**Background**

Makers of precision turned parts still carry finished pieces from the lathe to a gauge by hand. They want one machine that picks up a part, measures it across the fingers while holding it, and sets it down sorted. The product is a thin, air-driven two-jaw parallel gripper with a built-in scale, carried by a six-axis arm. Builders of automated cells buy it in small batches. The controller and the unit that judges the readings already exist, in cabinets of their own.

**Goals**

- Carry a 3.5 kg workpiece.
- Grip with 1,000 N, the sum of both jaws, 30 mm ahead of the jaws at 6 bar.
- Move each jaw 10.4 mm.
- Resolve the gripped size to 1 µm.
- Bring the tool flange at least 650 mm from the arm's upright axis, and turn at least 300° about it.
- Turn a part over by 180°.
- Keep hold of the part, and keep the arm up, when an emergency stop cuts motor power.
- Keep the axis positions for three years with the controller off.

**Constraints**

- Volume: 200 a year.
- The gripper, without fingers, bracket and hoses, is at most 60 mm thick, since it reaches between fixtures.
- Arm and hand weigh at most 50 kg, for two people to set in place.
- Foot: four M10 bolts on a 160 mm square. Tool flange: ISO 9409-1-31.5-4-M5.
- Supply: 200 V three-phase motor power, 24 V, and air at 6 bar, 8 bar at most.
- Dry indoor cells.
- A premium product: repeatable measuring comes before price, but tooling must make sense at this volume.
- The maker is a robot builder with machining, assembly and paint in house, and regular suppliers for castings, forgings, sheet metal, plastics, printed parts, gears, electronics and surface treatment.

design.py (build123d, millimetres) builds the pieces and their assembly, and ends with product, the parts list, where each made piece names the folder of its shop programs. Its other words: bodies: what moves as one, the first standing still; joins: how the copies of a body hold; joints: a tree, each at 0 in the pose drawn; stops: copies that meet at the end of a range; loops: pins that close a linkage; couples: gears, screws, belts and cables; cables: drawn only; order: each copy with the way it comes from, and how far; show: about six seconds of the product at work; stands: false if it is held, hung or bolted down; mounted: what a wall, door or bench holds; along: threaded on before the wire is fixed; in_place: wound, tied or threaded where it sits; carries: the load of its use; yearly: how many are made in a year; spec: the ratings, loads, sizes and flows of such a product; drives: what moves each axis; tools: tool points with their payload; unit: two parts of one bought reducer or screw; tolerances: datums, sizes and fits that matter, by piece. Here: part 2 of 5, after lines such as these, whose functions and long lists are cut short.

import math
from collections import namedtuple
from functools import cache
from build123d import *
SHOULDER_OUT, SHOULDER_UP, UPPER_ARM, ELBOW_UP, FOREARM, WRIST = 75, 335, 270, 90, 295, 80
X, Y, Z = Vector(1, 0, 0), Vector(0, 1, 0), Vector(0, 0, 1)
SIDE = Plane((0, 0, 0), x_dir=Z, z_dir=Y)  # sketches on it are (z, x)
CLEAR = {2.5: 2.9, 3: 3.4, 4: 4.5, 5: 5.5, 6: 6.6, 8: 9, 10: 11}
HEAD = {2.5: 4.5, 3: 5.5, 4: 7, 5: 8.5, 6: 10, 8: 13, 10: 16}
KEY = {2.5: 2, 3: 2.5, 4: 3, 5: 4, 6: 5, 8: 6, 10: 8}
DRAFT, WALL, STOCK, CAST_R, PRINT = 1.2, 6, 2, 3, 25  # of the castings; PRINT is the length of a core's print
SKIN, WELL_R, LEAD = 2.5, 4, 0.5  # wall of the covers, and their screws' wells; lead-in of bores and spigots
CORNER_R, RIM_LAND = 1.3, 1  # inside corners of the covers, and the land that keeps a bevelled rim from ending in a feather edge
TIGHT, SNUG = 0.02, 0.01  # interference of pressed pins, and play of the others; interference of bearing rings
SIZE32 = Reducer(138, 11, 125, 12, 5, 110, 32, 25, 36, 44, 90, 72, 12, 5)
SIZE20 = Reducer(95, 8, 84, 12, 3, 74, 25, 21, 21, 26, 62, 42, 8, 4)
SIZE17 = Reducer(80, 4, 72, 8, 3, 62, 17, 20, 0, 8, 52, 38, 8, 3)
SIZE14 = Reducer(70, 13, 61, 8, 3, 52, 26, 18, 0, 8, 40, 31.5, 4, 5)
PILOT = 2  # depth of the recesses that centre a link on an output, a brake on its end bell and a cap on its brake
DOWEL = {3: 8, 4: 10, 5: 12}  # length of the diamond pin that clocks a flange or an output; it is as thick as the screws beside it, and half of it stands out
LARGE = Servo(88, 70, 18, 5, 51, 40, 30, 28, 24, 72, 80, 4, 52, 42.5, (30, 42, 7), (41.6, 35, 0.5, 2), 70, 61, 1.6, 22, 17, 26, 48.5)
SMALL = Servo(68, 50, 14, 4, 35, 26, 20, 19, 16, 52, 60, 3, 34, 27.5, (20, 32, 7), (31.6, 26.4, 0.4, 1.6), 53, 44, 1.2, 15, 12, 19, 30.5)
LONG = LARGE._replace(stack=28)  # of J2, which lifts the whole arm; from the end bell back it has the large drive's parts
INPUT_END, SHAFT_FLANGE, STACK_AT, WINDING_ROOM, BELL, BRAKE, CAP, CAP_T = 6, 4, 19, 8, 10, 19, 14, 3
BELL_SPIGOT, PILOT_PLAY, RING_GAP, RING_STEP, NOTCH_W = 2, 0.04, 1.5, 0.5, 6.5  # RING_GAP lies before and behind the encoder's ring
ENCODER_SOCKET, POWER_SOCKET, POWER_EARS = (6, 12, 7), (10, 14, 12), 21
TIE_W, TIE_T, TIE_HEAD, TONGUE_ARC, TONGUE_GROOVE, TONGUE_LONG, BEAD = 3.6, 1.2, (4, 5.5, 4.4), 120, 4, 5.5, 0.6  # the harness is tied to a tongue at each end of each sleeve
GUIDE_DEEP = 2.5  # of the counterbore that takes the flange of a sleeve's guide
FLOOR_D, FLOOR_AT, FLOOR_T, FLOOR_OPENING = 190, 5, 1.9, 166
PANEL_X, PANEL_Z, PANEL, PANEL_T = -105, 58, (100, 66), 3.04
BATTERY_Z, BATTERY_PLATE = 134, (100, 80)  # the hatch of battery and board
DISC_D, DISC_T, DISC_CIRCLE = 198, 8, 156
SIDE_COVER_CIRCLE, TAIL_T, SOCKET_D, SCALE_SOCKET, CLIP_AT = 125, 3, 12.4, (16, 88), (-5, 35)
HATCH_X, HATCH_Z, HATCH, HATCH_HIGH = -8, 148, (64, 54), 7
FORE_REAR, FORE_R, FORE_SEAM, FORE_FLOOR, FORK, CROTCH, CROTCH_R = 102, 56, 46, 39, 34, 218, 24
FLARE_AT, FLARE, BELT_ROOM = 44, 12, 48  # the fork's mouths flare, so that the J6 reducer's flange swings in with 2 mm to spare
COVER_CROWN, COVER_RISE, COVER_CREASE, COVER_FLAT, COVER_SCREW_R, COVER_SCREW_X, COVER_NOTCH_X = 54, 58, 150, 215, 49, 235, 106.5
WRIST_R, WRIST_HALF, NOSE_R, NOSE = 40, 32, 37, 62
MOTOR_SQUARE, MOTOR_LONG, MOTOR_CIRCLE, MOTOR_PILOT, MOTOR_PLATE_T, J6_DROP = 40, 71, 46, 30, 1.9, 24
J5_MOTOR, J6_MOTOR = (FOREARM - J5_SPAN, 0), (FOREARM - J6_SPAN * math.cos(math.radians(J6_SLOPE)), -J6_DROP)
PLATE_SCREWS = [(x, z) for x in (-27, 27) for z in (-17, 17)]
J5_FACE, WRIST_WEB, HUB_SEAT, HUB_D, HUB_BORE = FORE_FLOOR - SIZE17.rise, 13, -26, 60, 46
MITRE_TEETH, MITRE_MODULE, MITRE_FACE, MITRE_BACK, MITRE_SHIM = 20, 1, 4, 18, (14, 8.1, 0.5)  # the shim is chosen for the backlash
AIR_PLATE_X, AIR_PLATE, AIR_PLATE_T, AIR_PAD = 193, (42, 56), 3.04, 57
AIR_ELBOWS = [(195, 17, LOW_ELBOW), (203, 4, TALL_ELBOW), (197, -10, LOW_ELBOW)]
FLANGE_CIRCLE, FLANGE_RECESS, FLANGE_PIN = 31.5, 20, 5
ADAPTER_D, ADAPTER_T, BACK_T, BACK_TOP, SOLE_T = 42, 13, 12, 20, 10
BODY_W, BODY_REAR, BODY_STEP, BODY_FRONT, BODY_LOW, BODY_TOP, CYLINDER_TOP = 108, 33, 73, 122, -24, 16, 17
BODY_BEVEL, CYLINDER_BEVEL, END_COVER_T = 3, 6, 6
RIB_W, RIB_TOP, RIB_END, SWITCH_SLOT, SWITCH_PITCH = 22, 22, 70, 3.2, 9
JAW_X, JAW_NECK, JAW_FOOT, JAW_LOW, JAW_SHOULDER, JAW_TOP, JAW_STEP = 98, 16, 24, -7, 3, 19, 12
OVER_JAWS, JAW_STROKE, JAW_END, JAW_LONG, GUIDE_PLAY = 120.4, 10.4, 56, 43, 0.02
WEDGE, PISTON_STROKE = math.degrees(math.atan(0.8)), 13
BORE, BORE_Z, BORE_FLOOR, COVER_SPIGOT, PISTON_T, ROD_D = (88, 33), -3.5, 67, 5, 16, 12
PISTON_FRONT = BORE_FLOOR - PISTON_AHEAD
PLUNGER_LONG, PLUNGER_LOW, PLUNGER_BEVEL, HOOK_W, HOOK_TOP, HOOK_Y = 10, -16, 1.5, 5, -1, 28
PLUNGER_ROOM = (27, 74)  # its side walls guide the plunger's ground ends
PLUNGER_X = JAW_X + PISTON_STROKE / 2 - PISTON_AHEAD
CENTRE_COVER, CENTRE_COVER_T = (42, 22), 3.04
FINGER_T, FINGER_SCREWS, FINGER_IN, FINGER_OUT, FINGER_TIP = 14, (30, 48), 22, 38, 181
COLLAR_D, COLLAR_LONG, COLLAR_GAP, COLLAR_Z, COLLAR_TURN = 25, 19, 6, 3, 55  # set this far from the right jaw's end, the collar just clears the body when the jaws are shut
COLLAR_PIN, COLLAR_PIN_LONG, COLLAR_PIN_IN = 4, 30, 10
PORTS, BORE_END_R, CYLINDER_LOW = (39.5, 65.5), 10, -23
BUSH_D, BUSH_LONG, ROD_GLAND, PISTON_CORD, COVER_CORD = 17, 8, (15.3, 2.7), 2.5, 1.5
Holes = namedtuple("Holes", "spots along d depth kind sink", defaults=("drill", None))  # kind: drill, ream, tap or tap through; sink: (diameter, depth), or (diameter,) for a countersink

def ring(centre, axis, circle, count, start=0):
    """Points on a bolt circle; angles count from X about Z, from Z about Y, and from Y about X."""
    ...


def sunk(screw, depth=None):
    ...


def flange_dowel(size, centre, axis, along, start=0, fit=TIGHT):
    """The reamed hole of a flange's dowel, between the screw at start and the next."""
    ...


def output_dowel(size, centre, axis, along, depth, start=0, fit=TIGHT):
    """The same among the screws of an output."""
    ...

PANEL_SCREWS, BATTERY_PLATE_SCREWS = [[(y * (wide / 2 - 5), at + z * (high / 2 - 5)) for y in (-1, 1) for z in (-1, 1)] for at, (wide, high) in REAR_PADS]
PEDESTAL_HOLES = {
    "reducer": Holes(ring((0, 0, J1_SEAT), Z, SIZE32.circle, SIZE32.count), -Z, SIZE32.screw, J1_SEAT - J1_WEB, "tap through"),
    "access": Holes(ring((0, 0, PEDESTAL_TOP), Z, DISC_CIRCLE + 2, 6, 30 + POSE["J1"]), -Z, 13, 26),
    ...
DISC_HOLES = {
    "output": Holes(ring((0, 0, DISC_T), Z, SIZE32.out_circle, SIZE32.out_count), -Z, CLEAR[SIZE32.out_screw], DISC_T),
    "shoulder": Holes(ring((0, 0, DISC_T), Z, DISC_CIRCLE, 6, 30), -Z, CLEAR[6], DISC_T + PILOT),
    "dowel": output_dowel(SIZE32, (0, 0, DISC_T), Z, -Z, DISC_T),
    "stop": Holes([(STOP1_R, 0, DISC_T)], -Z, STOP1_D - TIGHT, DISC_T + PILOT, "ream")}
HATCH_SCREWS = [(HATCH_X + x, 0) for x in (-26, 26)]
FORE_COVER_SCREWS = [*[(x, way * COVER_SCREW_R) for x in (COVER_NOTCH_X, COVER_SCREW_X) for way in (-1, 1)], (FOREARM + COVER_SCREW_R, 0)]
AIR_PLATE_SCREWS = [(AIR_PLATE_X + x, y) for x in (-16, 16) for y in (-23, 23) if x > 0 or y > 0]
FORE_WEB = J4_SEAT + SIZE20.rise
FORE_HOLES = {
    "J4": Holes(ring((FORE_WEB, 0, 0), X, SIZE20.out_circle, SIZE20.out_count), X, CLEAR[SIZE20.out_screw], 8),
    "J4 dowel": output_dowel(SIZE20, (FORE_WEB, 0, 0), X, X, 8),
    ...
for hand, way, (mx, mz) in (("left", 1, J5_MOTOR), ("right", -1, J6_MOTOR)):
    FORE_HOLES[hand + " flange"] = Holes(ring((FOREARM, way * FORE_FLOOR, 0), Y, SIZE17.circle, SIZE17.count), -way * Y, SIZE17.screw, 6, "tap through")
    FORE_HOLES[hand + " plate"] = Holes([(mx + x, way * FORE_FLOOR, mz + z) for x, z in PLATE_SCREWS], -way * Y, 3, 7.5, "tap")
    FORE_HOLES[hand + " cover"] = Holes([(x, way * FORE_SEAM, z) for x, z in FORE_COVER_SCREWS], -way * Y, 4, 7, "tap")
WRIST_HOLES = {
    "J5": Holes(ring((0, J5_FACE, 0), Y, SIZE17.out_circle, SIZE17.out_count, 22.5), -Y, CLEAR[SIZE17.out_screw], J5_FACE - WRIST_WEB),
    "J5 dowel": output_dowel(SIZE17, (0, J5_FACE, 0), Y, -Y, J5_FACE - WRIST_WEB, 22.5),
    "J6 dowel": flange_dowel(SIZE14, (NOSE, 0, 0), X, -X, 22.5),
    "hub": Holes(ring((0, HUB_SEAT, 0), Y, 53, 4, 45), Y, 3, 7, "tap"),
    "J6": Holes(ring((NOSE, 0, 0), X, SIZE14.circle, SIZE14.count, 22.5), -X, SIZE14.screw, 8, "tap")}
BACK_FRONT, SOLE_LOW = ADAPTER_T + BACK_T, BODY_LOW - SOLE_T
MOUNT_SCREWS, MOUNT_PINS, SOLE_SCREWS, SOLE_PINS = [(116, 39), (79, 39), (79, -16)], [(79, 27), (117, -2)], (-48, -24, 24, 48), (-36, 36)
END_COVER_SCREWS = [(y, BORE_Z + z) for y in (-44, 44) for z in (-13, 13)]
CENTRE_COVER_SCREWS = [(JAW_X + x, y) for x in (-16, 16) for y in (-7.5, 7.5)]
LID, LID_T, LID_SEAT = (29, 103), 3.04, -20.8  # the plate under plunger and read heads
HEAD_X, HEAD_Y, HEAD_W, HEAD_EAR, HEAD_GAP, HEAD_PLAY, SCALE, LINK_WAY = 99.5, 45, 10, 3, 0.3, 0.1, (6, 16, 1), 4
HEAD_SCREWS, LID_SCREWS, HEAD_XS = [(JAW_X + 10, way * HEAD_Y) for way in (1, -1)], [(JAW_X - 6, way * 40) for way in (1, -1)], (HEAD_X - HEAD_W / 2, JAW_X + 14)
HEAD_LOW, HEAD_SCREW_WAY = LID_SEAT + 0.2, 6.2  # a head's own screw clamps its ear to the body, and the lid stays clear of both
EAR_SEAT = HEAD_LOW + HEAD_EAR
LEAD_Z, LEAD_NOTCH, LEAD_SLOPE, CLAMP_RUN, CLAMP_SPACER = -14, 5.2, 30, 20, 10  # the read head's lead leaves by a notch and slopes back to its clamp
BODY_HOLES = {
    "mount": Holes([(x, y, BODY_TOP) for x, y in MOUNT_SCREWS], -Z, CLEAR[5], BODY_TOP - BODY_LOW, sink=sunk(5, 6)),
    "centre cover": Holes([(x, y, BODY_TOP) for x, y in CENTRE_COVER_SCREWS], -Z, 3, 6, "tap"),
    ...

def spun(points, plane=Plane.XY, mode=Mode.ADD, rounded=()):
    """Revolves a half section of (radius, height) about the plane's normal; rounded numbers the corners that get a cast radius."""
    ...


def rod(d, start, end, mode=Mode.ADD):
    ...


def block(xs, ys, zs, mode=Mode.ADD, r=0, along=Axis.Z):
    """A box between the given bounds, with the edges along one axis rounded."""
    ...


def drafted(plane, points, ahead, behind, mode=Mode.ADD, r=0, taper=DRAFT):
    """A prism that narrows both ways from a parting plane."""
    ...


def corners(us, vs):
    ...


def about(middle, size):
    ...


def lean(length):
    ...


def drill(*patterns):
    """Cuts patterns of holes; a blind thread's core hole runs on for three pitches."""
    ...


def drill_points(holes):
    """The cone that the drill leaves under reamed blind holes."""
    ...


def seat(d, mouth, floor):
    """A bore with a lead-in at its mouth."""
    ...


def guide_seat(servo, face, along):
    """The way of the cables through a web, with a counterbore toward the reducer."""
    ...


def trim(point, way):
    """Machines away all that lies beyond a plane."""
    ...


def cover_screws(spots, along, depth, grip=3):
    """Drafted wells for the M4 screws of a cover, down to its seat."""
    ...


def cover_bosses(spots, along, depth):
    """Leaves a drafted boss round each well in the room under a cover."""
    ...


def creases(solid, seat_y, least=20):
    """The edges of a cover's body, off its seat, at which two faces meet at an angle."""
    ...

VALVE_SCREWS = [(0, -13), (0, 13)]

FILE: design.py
def make_valve_cover():
    with BuildPart() as cover:
        with BuildSketch():
            RectangleRounded(*HATCH, 18)
        extrude(amount=HATCH_HIGH, taper=25)
        fillet(cover.edges().group_by(Axis.Z)[-1], 4)
        block(about(0, 38), about(0, 38), (0, HATCH_HIGH - 3), Mode.SUBTRACT, r=6)
        cover_screws([(x - HATCH_X, y, 0) for x, y in HATCH_SCREWS], -Z, HATCH_HIGH)
        drill(Holes([(x, y, HATCH_HIGH) for x, y in VALVE_SCREWS], -Z, CLEAR[3], 3))
    return cover.part


# Forearm
def fore_outline(y, rear, half, nose=None):
    """The side view: square at the rear, round about the wrist."""
    nose = nose or half
    with BuildSketch(SIDE.offset(y), mode=Mode.PRIVATE) as outline:
        with BuildLine():
            Polyline((nose, FOREARM), (half, rear), (-half, rear), (-nose, FOREARM))
            ThreePointArc((-nose, FOREARM), (0, FOREARM + nose), (nose, FOREARM))
        make_face()
    return outline.sketch


def fore_pocket(y, inset=0):
    """The belt room in each side, clear of the cover's screws."""
    half, rear = BELT_ROOM - inset, FORE_REAR + WALL + inset
    with BuildSketch(SIDE.offset(y), mode=Mode.PRIVATE) as pocket:
        with Locations((0, FOREARM)):
            Circle(half)
        Polygon(*corners((-half, half), (rear, FOREARM)), align=None)
        with Locations(*[(z, x) for x, z in FORE_COVER_SCREWS]):
            Circle(5.5 + inset, mode=Mode.SUBTRACT)
        fillet([v for v in pocket.vertices() if abs(v.Y - FOREARM) > 1], 5.5 - inset / 2)
    return pocket.sketch


@cache
def forearm_skin():
    with BuildPart() as skin:
        extrude(fore_outline(-60, FORE_REAR - 6, FORE_R), 120, dir=Y)
        drafted(Plane.XY, corners((FORE_REAR - STOCK - 1, 400), about(0, 2 * (FORE_SEAM + STOCK + 1))), 70, 70, Mode.INTERSECT)
        for way in (1, -1):  # the fork opens away from the parting
            drafted(Plane.XY.offset(way * 60), corners((CROTCH - lean(60), 420), about(0, 2 * (FORK + lean(60)))), 60 * (way < 0), 60 * (way > 0), Mode.SUBTRACT, r=CROTCH_R)
        fillet([e for e in skin.edges() if e.center().X > CROTCH - 3 and abs(e.center().Y) < FORK + 3 and e.bounding_box().max.Z - e.bounding_box().min.Z < 1 and abs(e.center().Z) > 50 or abs(abs(e.center().Y) - FORK) < 2 and e.center().X > FOREARM + 20 and abs(e.center().Z) > 5], 3)
        for way in (1, -1):
            wide = FORK + lean(FLARE_AT) - 0.1
            drafted(Plane.XY.offset(way * FLARE_AT), corners((CROTCH + 4, 420), about(0, 2 * wide)), 14 * (way > 0), 14 * (way < 0), Mode.SUBTRACT, r=CROTCH_R, taper=-FLARE)
        drafted(Plane.XY.offset(50), corners(about(AIR_PLATE_X, AIR_PLATE[0] + 2), about(0, AIR_PLATE[1] + 2)), AIR_PAD + 1.5 - 50, 0, r=7)
    return skin.part


FORE_WINDOWS = {1: [(*J5_MOTOR, 44, 44), (133, 27, 34, 30)], -1: [(*J6_MOTOR, 44, 44), (140, 27, 48, 30)]}
CROTCH_HOLE = 50  # the J4 screws are driven through it


@cache
def forearm_core():
    with BuildPart() as core:
        block((FORE_WEB + 10, CROTCH - WALL), about(0, 2 * (FORK - 1)), about(0, 2 * (FORE_R - WALL)), r=3, along=Axis.Y)
        for way in (1, -1):
            extrude(fore_pocket(way * (FORE_FLOOR + 1.5), 1.5), 10, dir=Y * way)
            with BuildPart():
                extrude(fore_outline(way * (FORE_SEAM + STOCK), FORE_REAR + WALL - 1, FORE_R - 4), PRINT + 5, dir=Y * way)
                drafted(Plane.XY, corners((FORE_REAR + WALL, 400), about(0, 2 * (FORE_SEAM + PRINT))), 70, 70, Mode.INTERSECT)
            for x, z, w, h in FORE_WINDOWS[way]:
                block(about(x, w), sorted((way * 25, way * 43)), about(z, h), r=3, along=Axis.Y)
        spun([(0, FORE_REAR - PRINT - 1), (SMALL.guide / 2 - STOCK, FORE_REAR - PRINT), (SMALL.guide / 2 - STOCK, 120), (0, 120)], Plane.YZ)
    return core.part


def make_forearm():
    with BuildPart() as forearm:
        add(forearm_skin())
        add(forearm_core(), mode=Mode.SUBTRACT)
        trim((FORE_REAR, 0, 0), -X)
        trim((0, 0, AIR_PAD), Z)
        for way in (1, -1):
            trim((0, way * FORE_SEAM, 0), Y * way)
            extrude(fore_pocket(way * FORE_FLOOR), 10, dir=Y * way, mode=Mode.SUBTRACT)
            seat(SIZE17.body, (FOREARM, way * FORE_FLOOR, 0), (FOREARM, way * 30, 0))
        seat(SIZE20.out_d, (FORE_REAR, 0, 0), (FORE_WEB, 0, 0))
        guide_seat(SMALL, (FORE_WEB, 0, 0), X)
        rod(CROTCH_HOLE, (FORE_WEB + 8, 0, 0), (CROTCH + 20, 0, 0), Mode.SUBTRACT)
        drill(*FORE_HOLES.values())
    return forearm.part


@cache
def make_forearm_cover():
    def shell(inset):
        with BuildPart(mode=Mode.PRIVATE) as solid:
            rear = FORE_REAR + inset
            foot = [fore_outline(FORE_SEAM, rear, FORE_R - inset * 0.8)] if inset else [fore_outline(FORE_SEAM, rear, FORE_R), fore_outline(FORE_SEAM + 2, rear + 0.05, FORE_R - 0.1)]
            loft([*foot, fore_outline(COVER_RISE - inset * 0.6, rear + 0.4, 45 - inset, 35 - inset)], ruled=True)
            with BuildSketch():  # the crown sinks from the elbow's width to the wrist's
                with BuildLine():
                    Spline((COVER_CREASE, COVER_RISE - 0.3 - inset), (COVER_FLAT, COVER_CROWN - inset), tangents=((1, -0.15), (1, 0)))
                    Polyline((COVER_FLAT, COVER_CROWN - inset), (400, COVER_CROWN - inset), (400, 70), (90, 70), (90, COVER_RISE - 0.3 - inset), (COVER_CREASE, COVER_RISE - 0.3 - inset))
                make_face()
            extrude(amount=70, both=True, mode=Mode.SUBTRACT)
            if inset:
                fillet(creases(solid.part, FORE_SEAM), CORNER_R)
        return solid.part

    spots = [(x, FORE_SEAM, z) for x, z in FORE_COVER_SCREWS]
    with BuildPart() as cover:
        add(shell(0))
        with BuildPart(mode=Mode.SUBTRACT):
            add(shell(2.2))
            cover_bosses(spots, -Y, 12)
        cover_screws(spots, -Y, 12, 2)
        for z in (-COVER_SCREW_R, COVER_SCREW_R):  # the rear wells are open notches
            drafted(SIDE.offset(FORE_SEAM + 14), corners(about(z, 2 * (WELL_R + lean(12))), (FORE_REAR - 3, COVER_NOTCH_X + lean(6))), 0, 12, Mode.SUBTRACT)
    return cover.part


# Wrist housing
@cache
def wrist_skin():
    with BuildPart() as skin:
        rod(2 * WRIST_R, (0, -45, 0), (0, 45, 0))
        spun([(0, 5), (NOSE_R, 5), (NOSE_R, 48), (SIZE14.od / 2, NOSE), (SIZE14.od / 2 - 1, NOSE + 5), (0, NOSE + 5)], Plane.YZ)
        drafted(Plane.XY, corners((-60, NOSE + STOCK + 0.5), about(0, 2 * (WRIST_HALF + STOCK + 0.5))), 50, 50, Mode.INTERSECT)
        fillet([e for e in skin.edges() if e.geom_type == GeomType.BSPLINE and abs(e.center().Y) < WRIST_HALF and 10 < e.center().X < 40], 6)
    return skin.part


@cache
def wrist_core():
    with BuildPart() as core:
        spun([(0, -WRIST_HALF - PRINT - 1), (HUB_BORE / 2 - STOCK, -WRIST_HALF - PRINT), (HUB_BORE / 2 - STOCK, WRIST_WEB - STOCK), (12, WRIST_WEB - STOCK), (12, J5_FACE + STOCK), (24, J5_FACE + STOCK), (24, WRIST_HALF + PRINT), (0, WRIST_HALF + PRINT + 1)], SIDE, rounded=(2, 5))
        spun([(0, 0), (13, 0), (13, 37), (SIZE14.body / 2 - STOCK, 37), (SIZE14.body / 2 - STOCK, NOSE + PRINT), (0, NOSE + PRINT + 1)], Plane.YZ, rounded=(3,))
    return core.part


def make_wrist_housing():
    with BuildPart() as wrist:
        add(wrist_skin())
        add(wrist_core(), mode=Mode.SUBTRACT)
        trim((NOSE, 0, 0), X)
        trim((0, WRIST_HALF, 0), Y)
        trim((0, -WRIST_HALF, 0), -Y)
        rod(SIZE17.body + 2, (0, WRIST_HALF, 0), (0, J5_FACE + PILOT, 0), Mode.SUBTRACT)
        seat(SIZE17.out_d, (0, J5_FACE + PILOT, 0), (0, J5_FACE, 0))
        rod(HUB_D + 1, (0, -WRIST_HALF, 0), (0, HUB_SEAT, 0), Mode.SUBTRACT)
        seat(HUB_BORE, (0, HUB_SEAT, 0), (0, WRIST_WEB, 0))
        seat(SIZE14.body, (NOSE, 0, 0), (NOSE - SIZE14.depth - 1, 0, 0))
        drill(*WRIST_HOLES.values())
    return wrist.part


# Made parts of the drives
def sleeve(d, bore, low, high, edge=0.0):
    """A ring along Z, with its outer edges broken."""
    r = d / 2
    outside = [(r - edge, low), (r, low + edge), (r, high - edge), (r - edge, high)] if edge else [(r, low), (r, high)]
    return spun([(bore / 2, low), *outside, (bore / 2, high)])


def levels(servo):
    """Where the can, the end bell, the brake and the encoder cap end."""
    can = STACK_AT + servo.stack + WINDING_ROOM
    return can, can + BELL, can + BELL + BRAKE, can + BELL + BRAKE + CAP


def can_section(servo):
    r, spigot, front, long = servo.can / 2, servo.spigot / 2 - 0.015, servo.stator / 2 - 1.25, levels(servo)[0]
    return [(front, -1.8), (spigot - 0.4, -1.8), (spigot, -1.4), (spigot, 0), (r - LEAD, 0), (r, LEAD), (r, long - LEAD), (r - LEAD, long), (servo.stator / 2 + LEAD, long), (servo.stator / 2, long - LEAD), (servo.stator / 2, STACK_AT), (front, STACK_AT)]


def can_holes(servo):
    long = levels(servo)[0]
    return {"ties": Holes(ring((0, 0, long), Z, servo.ties, 4, 45), -Z, CLEAR[servo.tie], long)}


def can_notch(servo):
    """The phase wires leave by a notch in the can's end and one in the bell's rim, and stay inside the can's diameter."""
    return (-servo.can, 0), about(0, NOTCH_W), (STACK_AT + servo.stack, levels(servo)[0])


def bell_notch(servo):
    return (-servo.can, -servo.brake / 2 - 1.8), about(0, NOTCH_W), (0, BELL + PILOT)


@cache
def make_motor_can(servo):
    with BuildPart() as can:
        spun(can_section(servo))
        block(*can_notch(servo), Mode.SUBTRACT)
        drill(*can_holes(servo).values())
    return can.part


def bell_section(servo):
    """The bearing's outer ring slides in its seat, against a wave washer; the rim centres the brake."""
    r, spigot, bore, recess, top = servo.can / 2, servo.stator / 2 - 0.015, (servo.bearing[1] + TIGHT) / 2, (servo.brake + PILOT_PLAY) / 2, BELL + PILOT
    floor, lip = servo.bearing[2] + servo.wave[3] - BELL_SPIGOT, servo.wave[1] / 2
    return [(bore + LEAD, -BELL_SPIGOT), (spigot - LEAD, -BELL_SPIGOT), (spigot, LEAD - BELL_SPIGOT), (spigot, 0), (r - LEAD, 0), (r, LEAD), (r, top - LEAD), (r - LEAD, top), (recess + 0.3, top), (recess, top - 0.3), (recess, BELL),
            (lip, BELL), (lip, floor), (bore, floor), (bore, LEAD - BELL_SPIGOT)]


BOND_ANGLE = 160


def bell_holes(servo):
    return {"ties": Holes(ring((0, 0, BELL + PILOT), Z, servo.ties, 4, 45), -Z, CLEAR[servo.tie], BELL + PILOT), "brake": Holes(ring((0, 0, BELL), Z, servo.brake_circle, 3, 60), -Z, 3, 7.5, "tap"),
            "earth": Holes(ring((0, 0, BELL + PILOT), Z, (servo.can + servo.brake) / 2, 1, BOND_ANGLE), -Z, 3, 7, "tap")}


@cache
def make_end_bell(servo):
    with BuildPart() as bell:
        spun(bell_section(servo))
        block(*bell_notch(servo), Mode.SUBTRACT, r=2.5)
        drill(*bell_holes(servo).values())
    return bell.part


SHAFT_FLAT = 0.4


def rotor_shaft_section(servo):
    can, bell, brake, _ = levels(servo)
    cup, r, tail, bore, face = servo.input / 2, (servo.shaft + SNUG) / 2, servo.tail / 2, servo.bore / 2, INPUT_END + SHAFT_FLANGE
    return [(bore, INPUT_END), (cup, INPUT_END), (cup, 3.5), (cup + LEAD, 3), (cup + 2.5, 3), (cup + 2.5, face - LEAD), (cup + 2, face), (r + 0.8, face), (r + 0.8, STACK_AT - 2), (r, STACK_AT - 2), (r, bell - 2), (tail, bell - 1),
            (tail, brake + RING_GAP), (tail - RING_STEP, brake + RING_GAP), (tail - RING_STEP, brake + 6.2), (tail - RING_STEP - 0.3, brake + 6.5), (bore, brake + 6.5)]


def rotor_shaft_holes(servo):
    return {"input": Holes(ring((0, 0, INPUT_END + SHAFT_FLANGE), Z, servo.input_circle, 6), -Z, CLEAR[3], SHAFT_FLANGE)}


@cache
def make_rotor_shaft(servo):
    with BuildPart() as shaft:
        spun(rotor_shaft_section(servo))
        block((servo.tail / 2 - SHAFT_FLAT, 30), (-20, 20), (levels(servo)[1], 100), Mode.SUBTRACT)  # drives the brake's hub
        drill(*rotor_shaft_holes(servo).values())
    return shaft.part


def rotor_hub_section(servo):
    """The bearing's inner ring is pressed home against its neck."""
    bore, r, end, neck, top = servo.shaft / 2 + 0.025, servo.rotor / 2 - 0.015, servo.stack + 2, servo.shaft / 2 + 1.6, servo.stack + WINDING_ROOM - BELL_SPIGOT
    return [(bore + 0.3, -2), (r - LEAD, -2), (r, LEAD - 2), (r, end), (r + 1, end), (r + 1, end + 1.5), (neck, end + 1.5), (neck, top), (bore, top), (bore, -1.7)]


@cache
def make_rotor_hub(servo):
    with BuildPart() as hub:
        spun(rotor_hub_section(servo))
    return hub.part


def reader_sizes(servo):
    """Outer radius of the encoder's board, and the radius of its socket and screws."""
    r = servo.brake_circle / 2 - 4
    return r, (servo.sleeve / 2 + 2 + r) / 2


SLEEVE_WALL, SLEEVE_LONG, LIP = 1, {LARGE: 149, LONG: 159, SMALL: 139}, 2.5


def tongue_radii(servo):
    """Of the saddle in which the harness lies on the joint's axis, and of the back that its tie goes round."""
    return servo.bundle / 2, servo.sleeve / 2 + 0.5


def tongue_section(servo, root):
    """From the groove of the tie over the bead to the lip, which keeps the harness off the sleeve's edge."""
    (saddle, back), lip, tip = tongue_radii(servo), servo.sleeve / 2 - SLEEVE_WALL - 0.2, root + TONGUE_LONG
    return [(back, root), (back, root + TONGUE_GROOVE), (back + BEAD, root + TONGUE_GROOVE), (back + BEAD, tip - LEAD), (back + BEAD - LEAD, tip), (saddle + 0.8, tip), (saddle, tip - 0.8),
            (saddle, root + 1), (lip, root), (lip, root - LIP)]


def tongue_sector(servo):
    """The corners of the sector about +Y that stays standing when the rest of the turned collar is milled away."""
    x, y = [servo.sleeve * f(math.radians(TONGUE_ARC / 2)) for f in (math.sin, math.cos)]
    return [(0, 0), (x, y), (x, servo.sleeve), (-x, servo.sleeve), (-x, y)]


def cut_tongue(servo, root):
    with BuildSketch(Plane.XY.offset(root), mode=Mode.PRIVATE) as waste:
        Circle(servo.sleeve / 2 + 3)
        Polygon(*tongue_sector(servo), align=None, mode=Mode.SUBTRACT)
    extrude(waste.sketch, TONGUE_LONG, mode=Mode.SUBTRACT)


def cap_section(servo):
    """Its skirt centres it on the brake, and its bores centre the encoder's reader and the sleeve."""
    skirt, reader, bore, boss, room = (servo.brake + PILOT_PLAY) / 2, reader_sizes(servo)[0] + PILOT_PLAY / 2, servo.sleeve / 2 + 0.05, tongue_radii(servo)[1] + 1.5, CAP - CAP_T
    outer = servo.brake / 2 + 2
    return [(skirt + 0.3, -PILOT), (outer, -PILOT), (outer, CAP - LEAD), (outer - LEAD, CAP), (boss, CAP), (boss, CAP + LIP), *tongue_section(servo, CAP + LIP),
            (bore, CAP), (bore, room + 0.3), (bore + 0.3, room), (reader, room), (reader, LEAD), (reader + LEAD, 0), (skirt, 0), (skirt, 0.3 - PILOT)]


def power_socket_x(servo):
    return 2 - servo.brake_circle / 2


def cap_holes(servo):
    return {"brake": Holes(ring((0, 0, CAP), Z, servo.brake_circle, 3), -Z, CLEAR[3], CAP), "reader": Holes(ring((0, 0, CAP), Z, 2 * reader_sizes(servo)[1], 2, 90), -Z, CLEAR[3], CAP_T),
            "socket": Holes([(power_socket_x(servo), y, CAP) for y in about(0, POWER_EARS)], -Z, 3, 6, "tap")}


def cap_window(servo):
    return about(reader_sizes(servo)[1], ENCODER_SOCKET[0] + 0.8), about(0, ENCODER_SOCKET[1] + 0.8), (CAP - CAP_T, CAP)


@cache
def make_encoder_cap(servo):
    with BuildPart() as cap:
        spun(cap_section(servo))
        cut_tongue(servo, CAP + LIP)
        block(*cap_window(servo), Mode.SUBTRACT, r=1.8)
        drill(*cap_holes(servo).values())
    return cap.part


@cache
def make_cable_sleeve(servo):
    with BuildPart() as tube:
        sleeve(servo.sleeve, servo.sleeve - 2 * SLEEVE_WALL, -SLEEVE_LONG[servo], 0)
    return tube.part


GUIDE_SOCKET = 9.5


def guide_section(servo):
    """The bush in which a sleeve's far end turns, from the reducer's output face; its flange is shut in between that face and the link."""
    bore, r, flange, end = servo.sleeve / 2 + 0.15, servo.guide / 2 + 0.04, servo.guide_seat / 2 - 0.25, GUIDE_SOCKET + LIP
    return [(bore + LEAD, LEAD), (flange, LEAD), (flange, GUIDE_DEEP), (r, GUIDE_DEEP), (r, end - 1), (r - LEAD, end), *tongue_section(servo, end), (bore, GUIDE_SOCKET), (bore, 2 * LEAD)]


@cache
def make_sleeve_guide(servo):
    with BuildPart() as guide:
        spun(guide_section(servo))
        cut_tongue(servo, GUIDE_SOCKET + LIP)
    return guide.part


DISC_SECTION = [(LARGE.guide / 2, DISC_T), (LARGE.guide / 2, GUIDE_DEEP), *[(LARGE.guide_seat / 2, z) for z in (GUIDE_DEEP, 0)],
                (SIZE32.out_d / 2, 0), (SIZE32.out_d / 2, LEAD - PILOT), (SIZE32.out_d / 2 + LEAD, -PILOT), (DISC_D / 2 - LEAD, -PILOT), (DISC_D / 2 - 0.03, LEAD - PILOT), (DISC_D / 2 - 0.03, DISC_T - 1), (DISC_D / 2 - 1, DISC_T)]


def make_turntable_disc():
    with BuildPart() as disc:
        spun(DISC_SECTION)
        drill(*DISC_HOLES.values())
    return disc.part


# The far side of the wrist, measured outward from the crossing of its axes. The J5 reducer alone locates the wrist: the support's outer ring slides in its carrier.
# The mitre gears run in grease, shut in by the hub's sealed bearings and by flange sealant under hub and J6 reducer
SUPPORT, SUPPORT_AT, CROSS_BEARING, CROSS_AT, CROSS_ENDS = (25, 37, 7), 33, (8, 16, 5), (19, 35), (9, 51)
CROSS_SEAT, CROSS_R, SUPPORT_JOURNAL, SUPPORT_SEAT = (CROSS_BEARING[1] - SNUG) / 2, CROSS_BEARING[0] / 2 - 0.015, (SUPPORT[0] + SNUG) / 2, (SUPPORT[1] + TIGHT) / 2
HUB_SECTION = [(8.5, 19), (HUB_BORE / 2 - LEAD, 19), (HUB_BORE / 2 - 0.015, 19.5), (HUB_BORE / 2 - 0.015, -HUB_SEAT), (HUB_D / 2, -HUB_SEAT), (HUB_D / 2, 31), (HUB_D / 2 - LEAD, 31.5), (14, 31.5), (14, SUPPORT_AT),
               (SUPPORT_JOURNAL, SUPPORT_AT), (SUPPORT_JOURNAL, 39.5), (12, 40), (8.5, 40), (CROSS_SEAT, 39.5), (CROSS_SEAT, 35), (7, 35), (7, 24), (CROSS_SEAT, 24), (CROSS_SEAT, 19.5)]
HUB_HOLES = {"wrist": Holes(ring((0, 0, 31.5), Z, 53, 4, 45), -Z, CLEAR[3], 5.5, sink=(6, 3.2))}
CARRIER_SECTION = [(19, SUPPORT_AT), (SIZE17.body / 2 - LEAD, SUPPORT_AT), (SIZE17.body / 2 - 0.015, SUPPORT_AT + LEAD), (SIZE17.body / 2 - 0.015, FORE_FLOOR), (SIZE17.od / 2, FORE_FLOOR), (SIZE17.od / 2, 42.5), (SIZE17.od / 2 - LEAD, 43), (17, 43), (17, 40.6),
                   (SUPPORT_SEAT, 40.6), (SUPPORT_SEAT, SUPPORT_AT + LEAD)]
CARRIER_HOLES = {"flange": Holes(ring((0, 0, 43), Z, SIZE17.circle, SIZE17.count), -Z, CLEAR[3], SIZE17.flange)}
CROSS_SECTION = [(0, CROSS_ENDS[0]), (3.5, CROSS_ENDS[0]), (CROSS_R, CROSS_ENDS[0] + LEAD), (CROSS_R, MITRE_BACK), (5, MITRE_BACK), (5, CROSS_AT[0]), (CROSS_R, CROSS_AT[0]), (CROSS_R, CROSS_ENDS[1] - LEAD), (3.5, CROSS_ENDS[1]), (0, CROSS_ENDS[1])]
CROSS_FLATS, SET_FLAT = [(CROSS_ENDS[0], 17), (43, CROSS_ENDS[1])], 3.5


def make_wrist_hub():
    with BuildPart() as hub:
        spun(HUB_SECTION)
        drill(*HUB_HOLES.values())
    return hub.part


def make_bearing_carrier():
    with BuildPart() as carrier:
        spun(CARRIER_SECTION)
        drill(*CARRIER_HOLES.values())
    return carrier.part


def make_cross_shaft():
    with BuildPart() as shaft:
        spun(CROSS_SECTION)
        for zs in CROSS_FLATS:  # for the set screws
            block((SET_FLAT, 6), (-6, 6), zs, Mode.SUBTRACT)
    return shaft.part


# Flat plates: a blank and its round holes (x, y, diameter)
def plate(blank, holes, thickness):
    with BuildPart() as sheet:
        with BuildSketch():
            add(blank)
            for x, y, d in holes:
                with Locations((x, y)):
                    Circle(d / 2, mode=Mode.SUBTRACT)
        extrude(amount=thickness)
    return sheet.part


def rounded_blank(w, h, r, middle=(0, 0)):
    with BuildSketch(mode=Mode.PRIVATE) as blank:
        with Locations(middle):
            RectangleRounded(w, h, r)
    return blank.sketch


BOARD, BOARD_T, BOARD_POSTS, POST_HIGH = (70, 44), 1.6, [(x, y) for x in (-30, 30) for y in (-17, 17)], 20
BOARD_CORNER, BOARD_HOLE, BOARD_PLUGS = 3, 3.2, {"supply": (-24, 0), "bus": (24, 0), "battery": (-12, -14)}
BATTERY_BOX, BATTERY_EARS, BATTERY_SCREWS = (46, 57, 17), (63, 10, 5), [(-27, 0), (27, 0)]  # the screws go into ears beside the cells
SOCKET_AT, SOCKET_SCREWS, INLET_AT, SIGNAL_AT = (0, 0), [(x, y) for x in (-13.5, 13.5) for y in (-13.5, 13.5)], (-29, 0), (29, 0)


def make_floor_plate():
    with BuildSketch(mode=Mode.PRIVATE) as blank:
        Circle(FLOOR_D / 2)
    return plate(blank.sketch, [(p.X, p.Y, CLEAR[4]) for p in PEDESTAL_HOLES["floor"].spots], FLOOR_T)


def make_battery_plate():
    return plate(rounded_blank(*BATTERY_PLATE, 5), [*[(y, z - BATTERY_Z, CLEAR[4]) for y, z in BATTERY_PLATE_SCREWS], *[(x, y, CLEAR[3]) for x, y in BOARD_POSTS + BATTERY_SCREWS]], FLOOR_T)


EARTH_AT, LUG_T, LUG_HIGH, LOCK_T, LUGS = (26, 17), 0.8, 8, 0.5, {3: (6, 3.2, 5.5), 4: (8, 4.3, 7)}  # ring, hole and tail of the earth lugs
PANEL_HOLES = {"socket": Holes([(x, y, PANEL_T) for x, y in SOCKET_SCREWS], -Z, 3, PANEL_T, "tap through"), "earth": Holes([(*EARTH_AT, PANEL_T)], -Z, 4, PANEL_T, "tap through")}


def make_connector_panel():
    with BuildPart() as panel:
        add(plate(rounded_blank(*PANEL, 5), [*[(y, z - PANEL_Z, CLEAR[4]) for y, z in PANEL_SCREWS], (*SOCKET_AT, 28.5), (*INLET_AT, SOCKET_D), (*SIGNAL_AT, SOCKET_D)], PANEL_T))
        drill(*PANEL_HOLES.values())
    return panel.part


@cache
def make_motor_plate():
    with BuildSketch(mode=Mode.PRIVATE) as blank:
        RectangleRounded(64, 44, 3)
        with Locations(*PLATE_SCREWS):  # slots to tension the belt
            SlotOverall(5.4, CLEAR[3], mode=Mode.SUBTRACT)
    return plate(blank.sketch, [(0, 0, MOTOR_PILOT + 0.3), *[(p.X, p.Y, CLEAR[3]) for p in ring((0, 0, 0), Z, MOTOR_CIRCLE, 4, 45)]], MOTOR_PLATE_T)


AIR_PLATE_HOLES = {"elbows": Holes([(x, y, AIR_PLATE_T) for x, y, _ in AIR_ELBOWS], -Z, 8, AIR_PLATE_T, "tap through")}


def make_air_plate():
    with BuildPart() as air:
        add(plate(rounded_blank(*AIR_PLATE, 6, (AIR_PLATE_X, 0)), [(x, y, CLEAR[4]) for x, y in AIR_PLATE_SCREWS], AIR_PLATE_T))
        drill(*AIR_PLATE_HOLES.values())
    return air.part


CENTRE_COVER_HOLES = {"screws": Holes([(x, y, CENTRE_COVER_T) for x, y in CENTRE_COVER_SCREWS], -Z, CLEAR[3], CENTRE_COVER_T, sink=(6.8,))}
LID_HOLES = {"screws": Holes([(x, y, 0) for x, y in LID_SCREWS], Z, CLEAR[3], LID_T, sink=(6.8,)), "heads": Holes([(x, y, 0) for x, y in HEAD_SCREWS], Z, HEAD_SCREW_WAY, LID_T)}


def make_centre_cover():
    with BuildPart() as cover:
        add(plate(rounded_blank(*CENTRE_COVER, 1, (JAW_X, 0)), [], CENTRE_COVER_T))
        drill(*CENTRE_COVER_HOLES.values())
    return cover.part


def make_plunger_lid():
    with BuildPart() as lid:
        add(plate(rounded_blank(*LID, 3.5, (JAW_X, 0)), [], LID_T))
        drill(*LID_HOLES.values())
    return lid.part


def make_backup_board():
    return plate(rounded_blank(*BOARD, BOARD_CORNER), [(x, y, BOARD_HOLE) for x, y in BOARD_POSTS], BOARD_T)


# Adapter and bracket
ADAPTER_SECTION = [(0, -4), (9.5, -4), (9.99, -3.5), (9.99, 0), (ADAPTER_D / 2 - LEAD, 0), (ADAPTER_D / 2, LEAD), (ADAPTER_D / 2, ADAPTER_T - LEAD), (ADAPTER_D / 2 - LEAD, ADAPTER_T), (9.99, ADAPTER_T), (9.99, ADAPTER_T + 3.5), (9.5, ADAPTER_T + 4), (0, ADAPTER_T + 4)]
ADAPTER_HOLES = {"screws": Holes(ring((0, 0, ADAPTER_T), Z, FLANGE_CIRCLE, 4, 45), -Z, CLEAR[5], ADAPTER_T), "pin": Holes([(0, FLANGE_CIRCLE / 2, ADAPTER_T)], -Z, FLANGE_PIN - TIGHT, ADAPTER_T, "ream")}
BACK_HOLES = {
    "flange": Holes(ring((BACK_FRONT, 0, 0), X, FLANGE_CIRCLE, 4, 45), -X, CLEAR[5], BACK_T, sink=sunk(5, 6)),
    "pin": Holes([(BACK_FRONT, 0, FLANGE_CIRCLE / 2)], -X, FLANGE_PIN + TIGHT, BACK_T, "ream"),
    "spare": Holes([(BACK_FRONT, y, 15) for y in (-40, 40)], -X, 5, BACK_T, "tap through"),
    "sole": Holes([(ADAPTER_T + BACK_T / 2, y, BODY_LOW) for y in SOLE_SCREWS], Z, 5, 12, "tap"),
    "sole pins": Holes([(ADAPTER_T + BACK_T / 2, y, BODY_LOW) for y in SOLE_PINS], Z, 5 + TIGHT, 7, "ream")}
SOLE_HOLES = {
    "back": Holes([(ADAPTER_T + BACK_T / 2, y, BODY_LOW) for y in SOLE_SCREWS], -Z, CLEAR[5], SOLE_T),
    "mount": Holes([(x, y, BODY_LOW) for x, y in MOUNT_SCREWS], -Z, 5, SOLE_T, "tap through"),
    "pins": Holes([*[(x, y, BODY_LOW) for x, y in MOUNT_PINS], *BACK_HOLES["sole pins"].spots], -Z, 5 - TIGHT, SOLE_T, "ream")}


def make_adapter():
    with BuildPart() as adapter:
        spun(ADAPTER_SECTION)
        drill(*ADAPTER_HOLES.values())
    return adapter.part

def make_bracket_back():
    with BuildPart() as back:
        block((ADAPTER_T, BACK_FRONT), about(0, BODY_W), (BODY_LOW, BACK_TOP))
        seat(FLANGE_RECESS, (ADAPTER_T, 0, 0), (ADAPTER_T + 5, 0, 0))
        drill(*BACK_HOLES.values())
        drill_points(BACK_HOLES["sole pins"])
    return back.part


def make_bracket_sole():
    with BuildPart() as sole:
        block((ADAPTER_T, BODY_FRONT), about(0, BODY_W), (SOLE_LOW, BODY_LOW))
        drill(*SOLE_HOLES.values())
    return sole.part


# Gripper
def oval(x, inset=0.0):
    """The piston's ellipse, as four arcs."""
    a, b, r = BORE[0] / 2, BORE[1] / 2, BORE_END_R
    big = ((a - r) ** 2 + b * b - r * r) / (2 * (b - r))
    t = math.atan2(big - b, a - r)
    y, z = a - r + (r - inset) * math.cos(t), (r - inset) * math.sin(t)
    with BuildSketch(Plane((x, 0, BORE_Z), x_dir=Y, z_dir=X), mode=Mode.PRIVATE) as outline:
        with BuildLine():
            for s in (1, -1):
                ThreePointArc((s * y, -s * z), (s * (a - inset), 0), (s * y, s * z))
                ThreePointArc((s * y, s * z), (0, s * (b - inset)), (-s * y, s * z))
        make_face()
    return outline.sketch


def cylinder_section(x):
    w, b = BODY_W / 2, CYLINDER_BEVEL
    with BuildSketch(Plane.YZ.offset(x), mode=Mode.PRIVATE) as section:
        Polygon((-w, CYLINDER_LOW), (w, CYLINDER_LOW), (w, CYLINDER_TOP - b), (w - b, CYLINDER_TOP), (b - w, CYLINDER_TOP), (-w, CYLINDER_TOP - b), align=None)
    return section.sketch


SWITCH_UNDERCUT, POCKET_R = (6, 3), 3.5
BODY_ROOMS = [  # in the underside: what for, its bounds in x and y, and the levels between which it is cut
    ("the lid", about(JAW_X, LID[0] + 0.6), about(0, LID[1] + 0.6), (BODY_LOW, LID_SEAT)),
    ("the plunger", about(JAW_X, PLUNGER_ROOM[0]), about(0, PLUNGER_ROOM[1]), (LID_SEAT, JAW_LOW + 0.2)),
    *[("a read head's ear", (HEAD_XS[0] - HEAD_PLAY, HEAD_XS[1] + HEAD_PLAY), about(way * HEAD_Y, HEAD_W + 2 * HEAD_PLAY), (LID_SEAT, EAR_SEAT)) for way in (1, -1)],
    *[("a read head", about(HEAD_X, HEAD_W + 2 * HEAD_PLAY), about(way * HEAD_Y, HEAD_W + 2 * HEAD_PLAY), (EAR_SEAT, JAW_LOW + 0.2)) for way in (1, -1)]]


def make_gripper_body():
    with BuildPart() as body:
        block((BODY_STEP, BODY_FRONT), about(0, BODY_W), (BODY_LOW, BODY_TOP))
        chamfer([e for e in body.edges().group_by(Axis.Z)[-1] if e.center().X > BODY_STEP + 1], BODY_BEVEL)
        extrude(cylinder_section(BODY_REAR), BODY_STEP - BODY_REAR, dir=X)
        block((BODY_REAR, RIB_END), about(0, RIB_W), (CYLINDER_TOP, RIB_TOP))
        for y in about(0, SWITCH_PITCH):  # slots for piston switches
            block((BODY_REAR, RIB_END), about(y, SWITCH_SLOT), (CYLINDER_TOP, RIB_TOP), Mode.SUBTRACT)
            block((BODY_REAR, RIB_END), about(y, SWITCH_UNDERCUT[0]), (CYLINDER_TOP, CYLINDER_TOP + SWITCH_UNDERCUT[1]), Mode.SUBTRACT)
        block(about(JAW_X, JAW_NECK), about(0, BODY_W), (JAW_LOW, BODY_TOP), Mode.SUBTRACT)  # the jaws' T guide
        block(about(JAW_X, JAW_FOOT), about(0, BODY_W), (JAW_LOW, JAW_SHOULDER), Mode.SUBTRACT)
        extrude(oval(BODY_REAR), BORE_FLOOR - BODY_REAR, dir=X, mode=Mode.SUBTRACT)
        chamfer([e for e in body.edges() if abs(e.center().X - BODY_REAR) < 0.01 and e.geom_type == GeomType.CIRCLE], LEAD)
        gland = BORE_FLOOR + BUSH_LONG
        spun([(0, BORE_FLOOR), (BUSH_D / 2, BORE_FLOOR), (BUSH_D / 2, gland), (ROD_GLAND[0] / 2, gland), (ROD_GLAND[0] / 2, gland + ROD_GLAND[1]), (ROD_D / 2 + 0.15, gland + ROD_GLAND[1]), (ROD_D / 2 + 0.15, JAW_X - 5), (0, JAW_X - 5)],
             Plane((0, 0, BORE_Z), x_dir=Y, z_dir=X), Mode.SUBTRACT)
        for _, *bounds in BODY_ROOMS:
            block(*bounds, Mode.SUBTRACT, r=POCKET_R)
        block(about(HEAD_X, LINK_WAY), about(0, 2 * HEAD_Y), (LID_SEAT, LID_SEAT + HEAD_EAR), Mode.SUBTRACT)  # for the lead from head to head
        block(about(HEAD_X, LEAD_NOTCH), (-BODY_W / 2, -HEAD_Y), (BODY_LOW, LEAD_Z + LEAD_NOTCH / 2), Mode.SUBTRACT)  # open, so that the head comes out with its lead
        drill(*BODY_HOLES.values())
    return body.part


END_COVER_HOLES = {"screws": Holes([(BODY_REAR - END_COVER_T, y, z) for y, z in END_COVER_SCREWS], X, CLEAR[4], END_COVER_T, sink=(9.2,))}
COVER_GROOVE, PISTON_GROOVE, PISTON_RELIEF, PISTON_PLAY = (1.5, 2, 1.15), (3.3, 2.05), (3, 1.5), 0.06  # from, wide, deep


def make_cylinder_cover():
    start, wide, deep = COVER_GROOVE
    with BuildPart() as cover:
        extrude(cylinder_section(BODY_REAR), END_COVER_T, dir=-X)
        extrude(oval(BODY_REAR, 0.05), start, dir=X)
        extrude(oval(BODY_REAR + start, deep), wide, dir=X)
        extrude(oval(BODY_REAR + start + wide, 0.05), COVER_SPIGOT - start - wide, dir=X)
        chamfer(cover.edges().group_by(Axis.X)[-1], 0.4)
        drill(*END_COVER_HOLES.values())
    return cover.part


PISTON_REAR, ROD_SEAT, SCREW_SEAT, SEALING_RING, MAGNET_Z = PISTON_FRONT - PISTON_T, 3, 8, (10, 6.2, 1), 7
PISTON_HOLES = {"screw": Holes([(PISTON_REAR, 0, BORE_Z)], X, CLEAR[6], PISTON_T, sink=(11, SCREW_SEAT)), "magnet": Holes([(PISTON_FRONT, 0, MAGNET_Z)], -X, 5.1, 3, "flat")}


def make_piston():
    (wide, deep), (relief, back) = PISTON_GROOVE, PISTON_RELIEF
    land = (PISTON_T - wide) / 2 - relief
    with BuildPart() as piston:
        x = PISTON_REAR
        for long, inset in ((relief, back), (land, PISTON_PLAY), (wide, deep), (land, PISTON_PLAY), (relief, back)):
            extrude(oval(x, inset), long, dir=X)
            x += long
        seat(ROD_D, (PISTON_FRONT, 0, BORE_Z), (PISTON_FRONT - ROD_SEAT, 0, BORE_Z))
        drill(*PISTON_HOLES.values())
    return piston.part


ROD_LONG = PLUNGER_X - PLUNGER_LONG / 2 - PISTON_FRONT + ROD_SEAT - SEALING_RING[2]
ROD_SECTION = [(3.3, 0), (5.5, 0), (5.985, 0.5), (5.985, ROD_LONG - 1.2), (5.5, ROD_LONG), (3.3, ROD_LONG)]
BUSH_SECTION = [(6.4, 0), (BUSH_D / 2 + 0.015, 0), (BUSH_D / 2 + 0.015, BUSH_LONG - 0.8), (BUSH_D / 2 - 0.4, BUSH_LONG), (6.01, BUSH_LONG), (6.01, 0.4)]


def make_piston_rod():
    with BuildPart() as stem:
        spun(ROD_SECTION)
    return stem.part


def make_rod_bush():
    with BuildPart() as bush:
        spun(BUSH_SECTION)
    return bush.part


def hook_outline(way, reach, wide):
    """A hook, or its slot, seen from above: it slants outward toward the piston."""
    slope, half = math.tan(math.radians(WEDGE)), wide / 2 / math.cos(math.radians(WEDGE))
    return [(PLUNGER_X + x, way * (HOOK_Y - slope * x + y)) for x, y in ((-reach, -half), (reach, -half), (reach, half), (-reach, half))][::way]


PLUNGER_TOP, PLUNGER_BLOCK = JAW_LOW - 0.2, (12, 2.6)
PLUNGER_HOLES = {"screw": Holes([(PLUNGER_X - PLUNGER_LONG / 2, 0, BORE_Z)], X, 6, PLUNGER_LONG, "tap through")}


def plunger_outline(wide=PLUNGER_ROOM[1] - 2 * GUIDE_PLAY):
    """Its corners are bevelled, to clear the radii of its room at both ends of the stroke."""
    with BuildSketch(Plane.XY.offset(PLUNGER_LOW), mode=Mode.PRIVATE) as outline:
        with Locations((PLUNGER_X, 0)):
            Rectangle(PLUNGER_LONG, wide)
        chamfer(outline.vertices(), PLUNGER_BEVEL)
    return outline.sketch


def make_plunger():
    xs = about(PLUNGER_X, PLUNGER_LONG)
    with BuildPart() as plunger:
        extrude(plunger_outline(), PLUNGER_TOP - PLUNGER_LOW, dir=Z)
        block(xs, about(0, PLUNGER_BLOCK[0]), (PLUNGER_TOP, PLUNGER_BLOCK[1]))
        with BuildSketch(Plane.XY.offset(PLUNGER_TOP)):
            for way in (1, -1):
                Polygon(*hook_outline(way, PLUNGER_LONG / 2, HOOK_W - GUIDE_PLAY), align=None)
        extrude(amount=HOOK_TOP - PLUNGER_TOP)
        drill(*PLUNGER_HOLES.values())
    return plunger.part


SLEEVE_D, SLEEVE_HALF, SLOT_TOP, FOOT_TOP, FINGER_SINK = 9, 2.2, HOOK_TOP + 0.4, JAW_SHOULDER - 2 * GUIDE_PLAY, sunk(6, 6)


def jaw_holes(way):
    return {"finger": Holes([(JAW_X, way * y, JAW_TOP) for y in FINGER_SCREWS], -Z, 6, 9.6, "tap"), "sleeves": Holes([(JAW_X, way * y, JAW_TOP) for y in FINGER_SCREWS], -Z, SLEEVE_D, SLEEVE_HALF, "flat"),
            "end": Holes([(JAW_X, JAW_END, -1)], -Y, 3, 5, "tap") if way > 0 else Holes([(JAW_X, -JAW_END, COLLAR_Z)], Y, COLLAR_PIN + TIGHT, COLLAR_PIN_IN + 0.5, "ream")}


def scale_bed(way):
    """Open toward the jaw's end."""
    return about(HEAD_X, SCALE[0] + 0.6), sorted((way * (HEAD_Y - SCALE[1] / 2), way * (JAW_END + 20))), (JAW_LOW, JAW_LOW + SCALE[2] + 0.1)


def make_master_jaw(way):
    inner, neck = way * (JAW_END - JAW_LONG), about(JAW_X, JAW_NECK - 2 * GUIDE_PLAY)
    ys = sorted((inner, way * JAW_END))
    with BuildPart() as jaw:
        block(about(JAW_X, JAW_FOOT - 0.4), ys, (JAW_LOW, FOOT_TOP))
        with BuildSketch(Plane.XY.offset(JAW_LOW)):  # the wedge slot
            Polygon(*hook_outline(way, 20, HOOK_W + GUIDE_PLAY), align=None)
        extrude(amount=SLOT_TOP - JAW_LOW, mode=Mode.SUBTRACT)
        chamfer([e for e in jaw.edges().group_by(Axis.Z)[0] if abs(e.center().X - JAW_X) < 1 and abs(e.center().Y) < HEAD_Y], LEAD)  # lead-ins for the hook, and into the guide
        with BuildSketch(Plane.XY.offset(FOOT_TOP)) as plan:
            Polygon(*corners(neck, ys), align=None)
            chamfer([v for v in plan.vertices() if abs(v.Y - inner) < 0.01], LEAD)
        extrude(amount=JAW_STEP - FOOT_TOP)
        block(neck, sorted((way * FINGER_IN, way * JAW_END)), (JAW_STEP, JAW_TOP))
        block(*scale_bed(way), Mode.SUBTRACT, r=2.5)
        drill(*jaw_holes(way).values())
        if way < 0:
            drill_points(jaw_holes(way)["end"])
    return jaw.part


def finger_outline(way):
    rear, front = about(JAW_X, JAW_NECK)
    rear, front, scoop = rear - 1, front - 1, (135, 156, 176)

    def p(x, y):
        return x, way * y

    with BuildSketch(Plane.XY.offset(JAW_TOP), mode=Mode.PRIVATE) as outline:
        with BuildLine():
            Polyline(p(scoop[0], FINGER_IN), p(rear, FINGER_IN), p(rear, JAW_END), p(front, JAW_END), p(front, FINGER_OUT + 12))
            RadiusArc(p(front, FINGER_OUT + 12), p(front + 12, FINGER_OUT), -12 * way)
            Polyline(p(front + 12, FINGER_OUT), p(164, FINGER_OUT), p(FINGER_TIP, 27), p(FINGER_TIP, 21), p(scoop[2], 21))
            ThreePointArc(p(scoop[2], 21), p(scoop[1], 29), p(scoop[0], FINGER_IN))
        make_face()
    return outline.sketch


def finger_holes(way):
    return {"screws": Holes([(JAW_X, way * y, JAW_TOP + FINGER_T) for y in FINGER_SCREWS], -Z, CLEAR[6], FINGER_T, sink=FINGER_SINK), "sleeves": Holes([(JAW_X, way * y, JAW_TOP) for y in FINGER_SCREWS], Z, SLEEVE_D, SLEEVE_HALF, "flat")}


def make_finger(way):
    with BuildPart() as finger:
        extrude(finger_outline(way), FINGER_T, dir=Z)
        drill(*finger_holes(way).values())
    return finger.part


COLLAR_BORE, COLLAR_SCREW_AT = COLLAR_PIN + TIGHT, 4
COLLAR_SECTION = [(COLLAR_BORE / 2, 0), (COLLAR_D / 2 - LEAD, 0), (COLLAR_D / 2, LEAD), (COLLAR_D / 2, COLLAR_LONG - LEAD), (COLLAR_D / 2 - LEAD, COLLAR_LONG), (COLLAR_BORE / 2, COLLAR_LONG)]
COLLAR_HOLES = {"set screw": Holes([(COLLAR_D / 2, 0, COLLAR_SCREW_AT)], -X, 4, COLLAR_D / 2, "tap through")}


def make_stop_collar():
    with BuildPart() as collar:
        spun(COLLAR_SECTION)
        drill(*COLLAR_HOLES.values())
    return collar.part


# Bought parts, to their outer and mounting sizes
def socket(size, top, depth):
    with BuildSketch(Plane.XY.offset(top), mode=Mode.PRIVATE) as hexagon:
        RegularPolygon(size / 2, 6, major_radius=False)
    extrude(hexagon.sketch, -depth, mode=Mode.SUBTRACT)


def shank(d, long):
    return [(0, -long), (0.39 * d, -long), (d / 2, 0.11 * d - long)]


@cache
def make_cap_screw(d, long):  # ISO 4762
    with BuildPart() as screw:
        spun([*shank(d, long), (d / 2, 0), (HEAD[d] / 2, 0), (HEAD[d] / 2, 0.9 * d), (HEAD[d] / 2 - 0.1 * d, d), (0, d)])
        socket(KEY[d], d, 0.55 * d)
    return screw.part


@cache
def make_button_screw(d, long):  # ISO 7380
    r, high = {3: 5.7, 4: 7.6, 5: 9.5, 6: 10.5}[d] / 2, 0.55 * d
    with BuildPart() as screw:
        spun([*shank(d, long), (d / 2, 0), (r, 0), (r, 0.15 * high), (0.9 * r, 0.4 * high), (0.41 * r, high), (0, high)])
        socket({3: 2, 4: 2.5, 5: 3, 6: 4}[d], high, 0.6 * high)
    return screw.part


@cache
def make_countersunk_screw(d, long):  # ISO 10642
    with BuildPart() as screw:
        spun([*shank(d, long), (d / 2, -0.62 * d), (1.12 * d, 0), (0, 0)])
        socket({3: 2, 4: 2.5}[d], 0, 0.4 * d)
    return screw.part


@cache
def make_set_screw(d, long):  # ISO 4026
    with BuildPart() as screw:
        spun([*shank(d, long), (d / 2, 0), (0, 0)])
        socket(d / 2, 0, 0.4 * long)
    return screw.part


@cache
def make_ring(d, bore, high, edge=0.0):
    """Dowels, washers, sleeves, magnets and bearing rings."""
    with BuildPart() as part:
        sleeve(d, bore, 0, high, edge)
    return part.part


@cache
def make_dowel(d):  # a diamond pin: its head bears on two narrow lands along Y, so that it clocks a link and leaves the centring to the pilot
    with BuildPart() as pin:
        sleeve(d - TIGHT, 0, 0, DOWEL[d], d / 10)
        with BuildSketch():
            Polygon((0.4 * d, 0), (0, 0.65 * d), (-0.4 * d, 0), (0, -0.65 * d), align=None)
        extrude(amount=DOWEL[d], mode=Mode.INTERSECT)
        sleeve(d, 0, 0, DOWEL[d] / 2, d / 20)
    return pin.part


@cache
def make_wave_washer(od, bore, thick, high):  # at its working height
    wave = (high - thick) / 2
    turns = [math.radians(10 * k) for k in range(36)]
    rims = [Edge.make_spline([(d / 2 * math.cos(t), d / 2 * math.sin(t), wave + wave * math.cos(3 * t)) for t in turns], periodic=True) for d in (bore, od)]
    with BuildPart() as washer:
        extrude(Face.make_surface_from_curves(*rims), amount=thick, dir=Z)
    return washer.part


@cache
def make_cable_tie(servo):  # drawn tight round the tongue's back and the harness, with its tail cut off
    saddle, back = tongue_radii(servo)
    edge = TONGUE_ARC / 2
    leaves = edge + math.degrees(math.acos(saddle / back))

    def at(r, turn):
        return r * math.sin(math.radians(turn)), r * math.cos(math.radians(turn))

    with BuildSketch(mode=Mode.PRIVATE) as loop:
        with BuildLine():
            ThreePointArc(at(back, -edge), at(back, 0), at(back, edge))
            ThreePointArc(at(saddle, leaves), at(saddle, 180), at(saddle, -leaves))
            for way in (1, -1):
                Line(at(back, way * edge), at(saddle, way * leaves))
        make_face()
    with BuildPart() as tie:
        with BuildSketch(Plane.XY.offset((TONGUE_GROOVE - TIE_W) / 2)):
            offset(loop.sketch, TIE_T)
            add(loop.sketch, mode=Mode.SUBTRACT)
        extrude(amount=TIE_W)
        block(about(0, TIE_HEAD[1]), (back + TIE_T / 1.5, back + TIE_HEAD[0]), about(TONGUE_GROOVE / 2 + 0.3, TIE_HEAD[2]), r=0.6)
    return tie.part


@cache
def make_earth_lug(screw):
    d, hole, tail = LUGS[screw]
    with BuildPart() as lug:
        sleeve(d, hole, 0, LUG_T)
        block((-tail, -hole / 2 - 0.4), about(0, 0.8 * screw), (0, LUG_T))
        rod(screw, (-tail, 0, 0), (-tail, 0, LUG_HIGH))
    return lug.part


def make_inner_ring(bore, od, wide):
    return make_ring(bore + 0.32 * (od - bore), bore, wide)


def make_outer_ring(bore, od, wide):
    return make_ring(od, bore + 0.32 * (od - bore) + 0.2, wide, 0.3)


@cache
def make_reducer_housing(size, servo):
    with BuildPart() as case:
        sleeve(size.body - 0.03, size.shaft + 0.6, -size.depth, size.rise - 3, 0.8)
        sleeve(size.od, size.body - 2, 0, size.flange, LEAD)
        rod(size.out_d + 0.6, (0, 0, 2), (0, 0, size.rise), Mode.SUBTRACT)  # the output turns in here, on crossed rollers behind a lip seal
        rod(servo.spigot, (0, 0, -size.depth), (0, 0, 2 - size.depth), Mode.SUBTRACT)
        drill(Holes(ring((0, 0, size.flange), Z, size.circle, size.count), -Z, CLEAR[size.screw], size.flange), tie_threads(size, servo), in_flange(size))
    return case.part


def in_flange(size, start=0):
    return flange_dowel(size, (0, 0, 0), Z, Z, start, -TIGHT)


def in_output(size, way=1, start=0):
    return output_dowel(size, (0, 0, way * size.rise), Z, -way * Z, DOWEL[size.out_screw] / 2, start, -TIGHT)


def tie_threads(size, servo):
    return Holes(ring((0, 0, -size.depth), Z, servo.ties, 4, 45), Z, servo.tie, 11, "tap")


def output_threads(size):
    return Holes(ring((0, 0, size.rise), Z, size.out_circle, size.out_count), -Z, size.out_screw, 10, "tap")


def input_threads(size, servo):
    return Holes(ring((0, 0, -size.depth - INPUT_END), Z, servo.input_circle, 6), Z, 3, 5, "tap through")


@cache
def make_reducer_output(size):
    with BuildPart() as disc:
        sleeve(size.out_d - 0.03, size.shaft + 0.6, 2.3, size.rise, LEAD)
        drill(output_threads(size), in_output(size))
    return disc.part


@cache
def make_reducer_input(size, servo):
    with BuildPart() as shaft:
        sleeve(size.shaft, size.bore, -size.depth, size.rise - 0.5)
        sleeve(servo.input - 0.03, size.bore, -size.depth - INPUT_END, 1 - size.depth, 0.3)
        drill(input_threads(size, servo))
    return shaft.part


J5_THREADS = Holes(ring((0, 0, -SIZE17.rise), Z, SIZE17.out_circle, SIZE17.out_count, 22.5), Z, SIZE17.out_screw, 8, "tap")
FLANGE_THREADS = Holes(ring((0, 0, SIZE14.rise), Z, FLANGE_CIRCLE, 4, 45), -Z, 5, 8, "tap")


def make_j5_reducer_housing():
    with BuildPart() as case:
        sleeve(SIZE17.body - 0.03, SIZE17.shaft + 0.6, -SIZE17.depth, 1, LEAD)
        sleeve(SIZE17.od, 14, 0, SIZE17.flange, LEAD)
        rod(28, (0, 0, 2.5), (0, 0, SIZE17.flange), Mode.SUBTRACT)
        rod(14, (0, 0, 0), (0, 0, SIZE17.flange), Mode.SUBTRACT)
        rod(SIZE17.out_d + 0.6, (0, 0, -SIZE17.depth), (0, 0, -8), Mode.SUBTRACT)
        drill(Holes(ring((0, 0, SIZE17.flange), Z, SIZE17.circle, SIZE17.count), -Z, CLEAR[3], SIZE17.flange), in_flange(SIZE17))
    return case.part
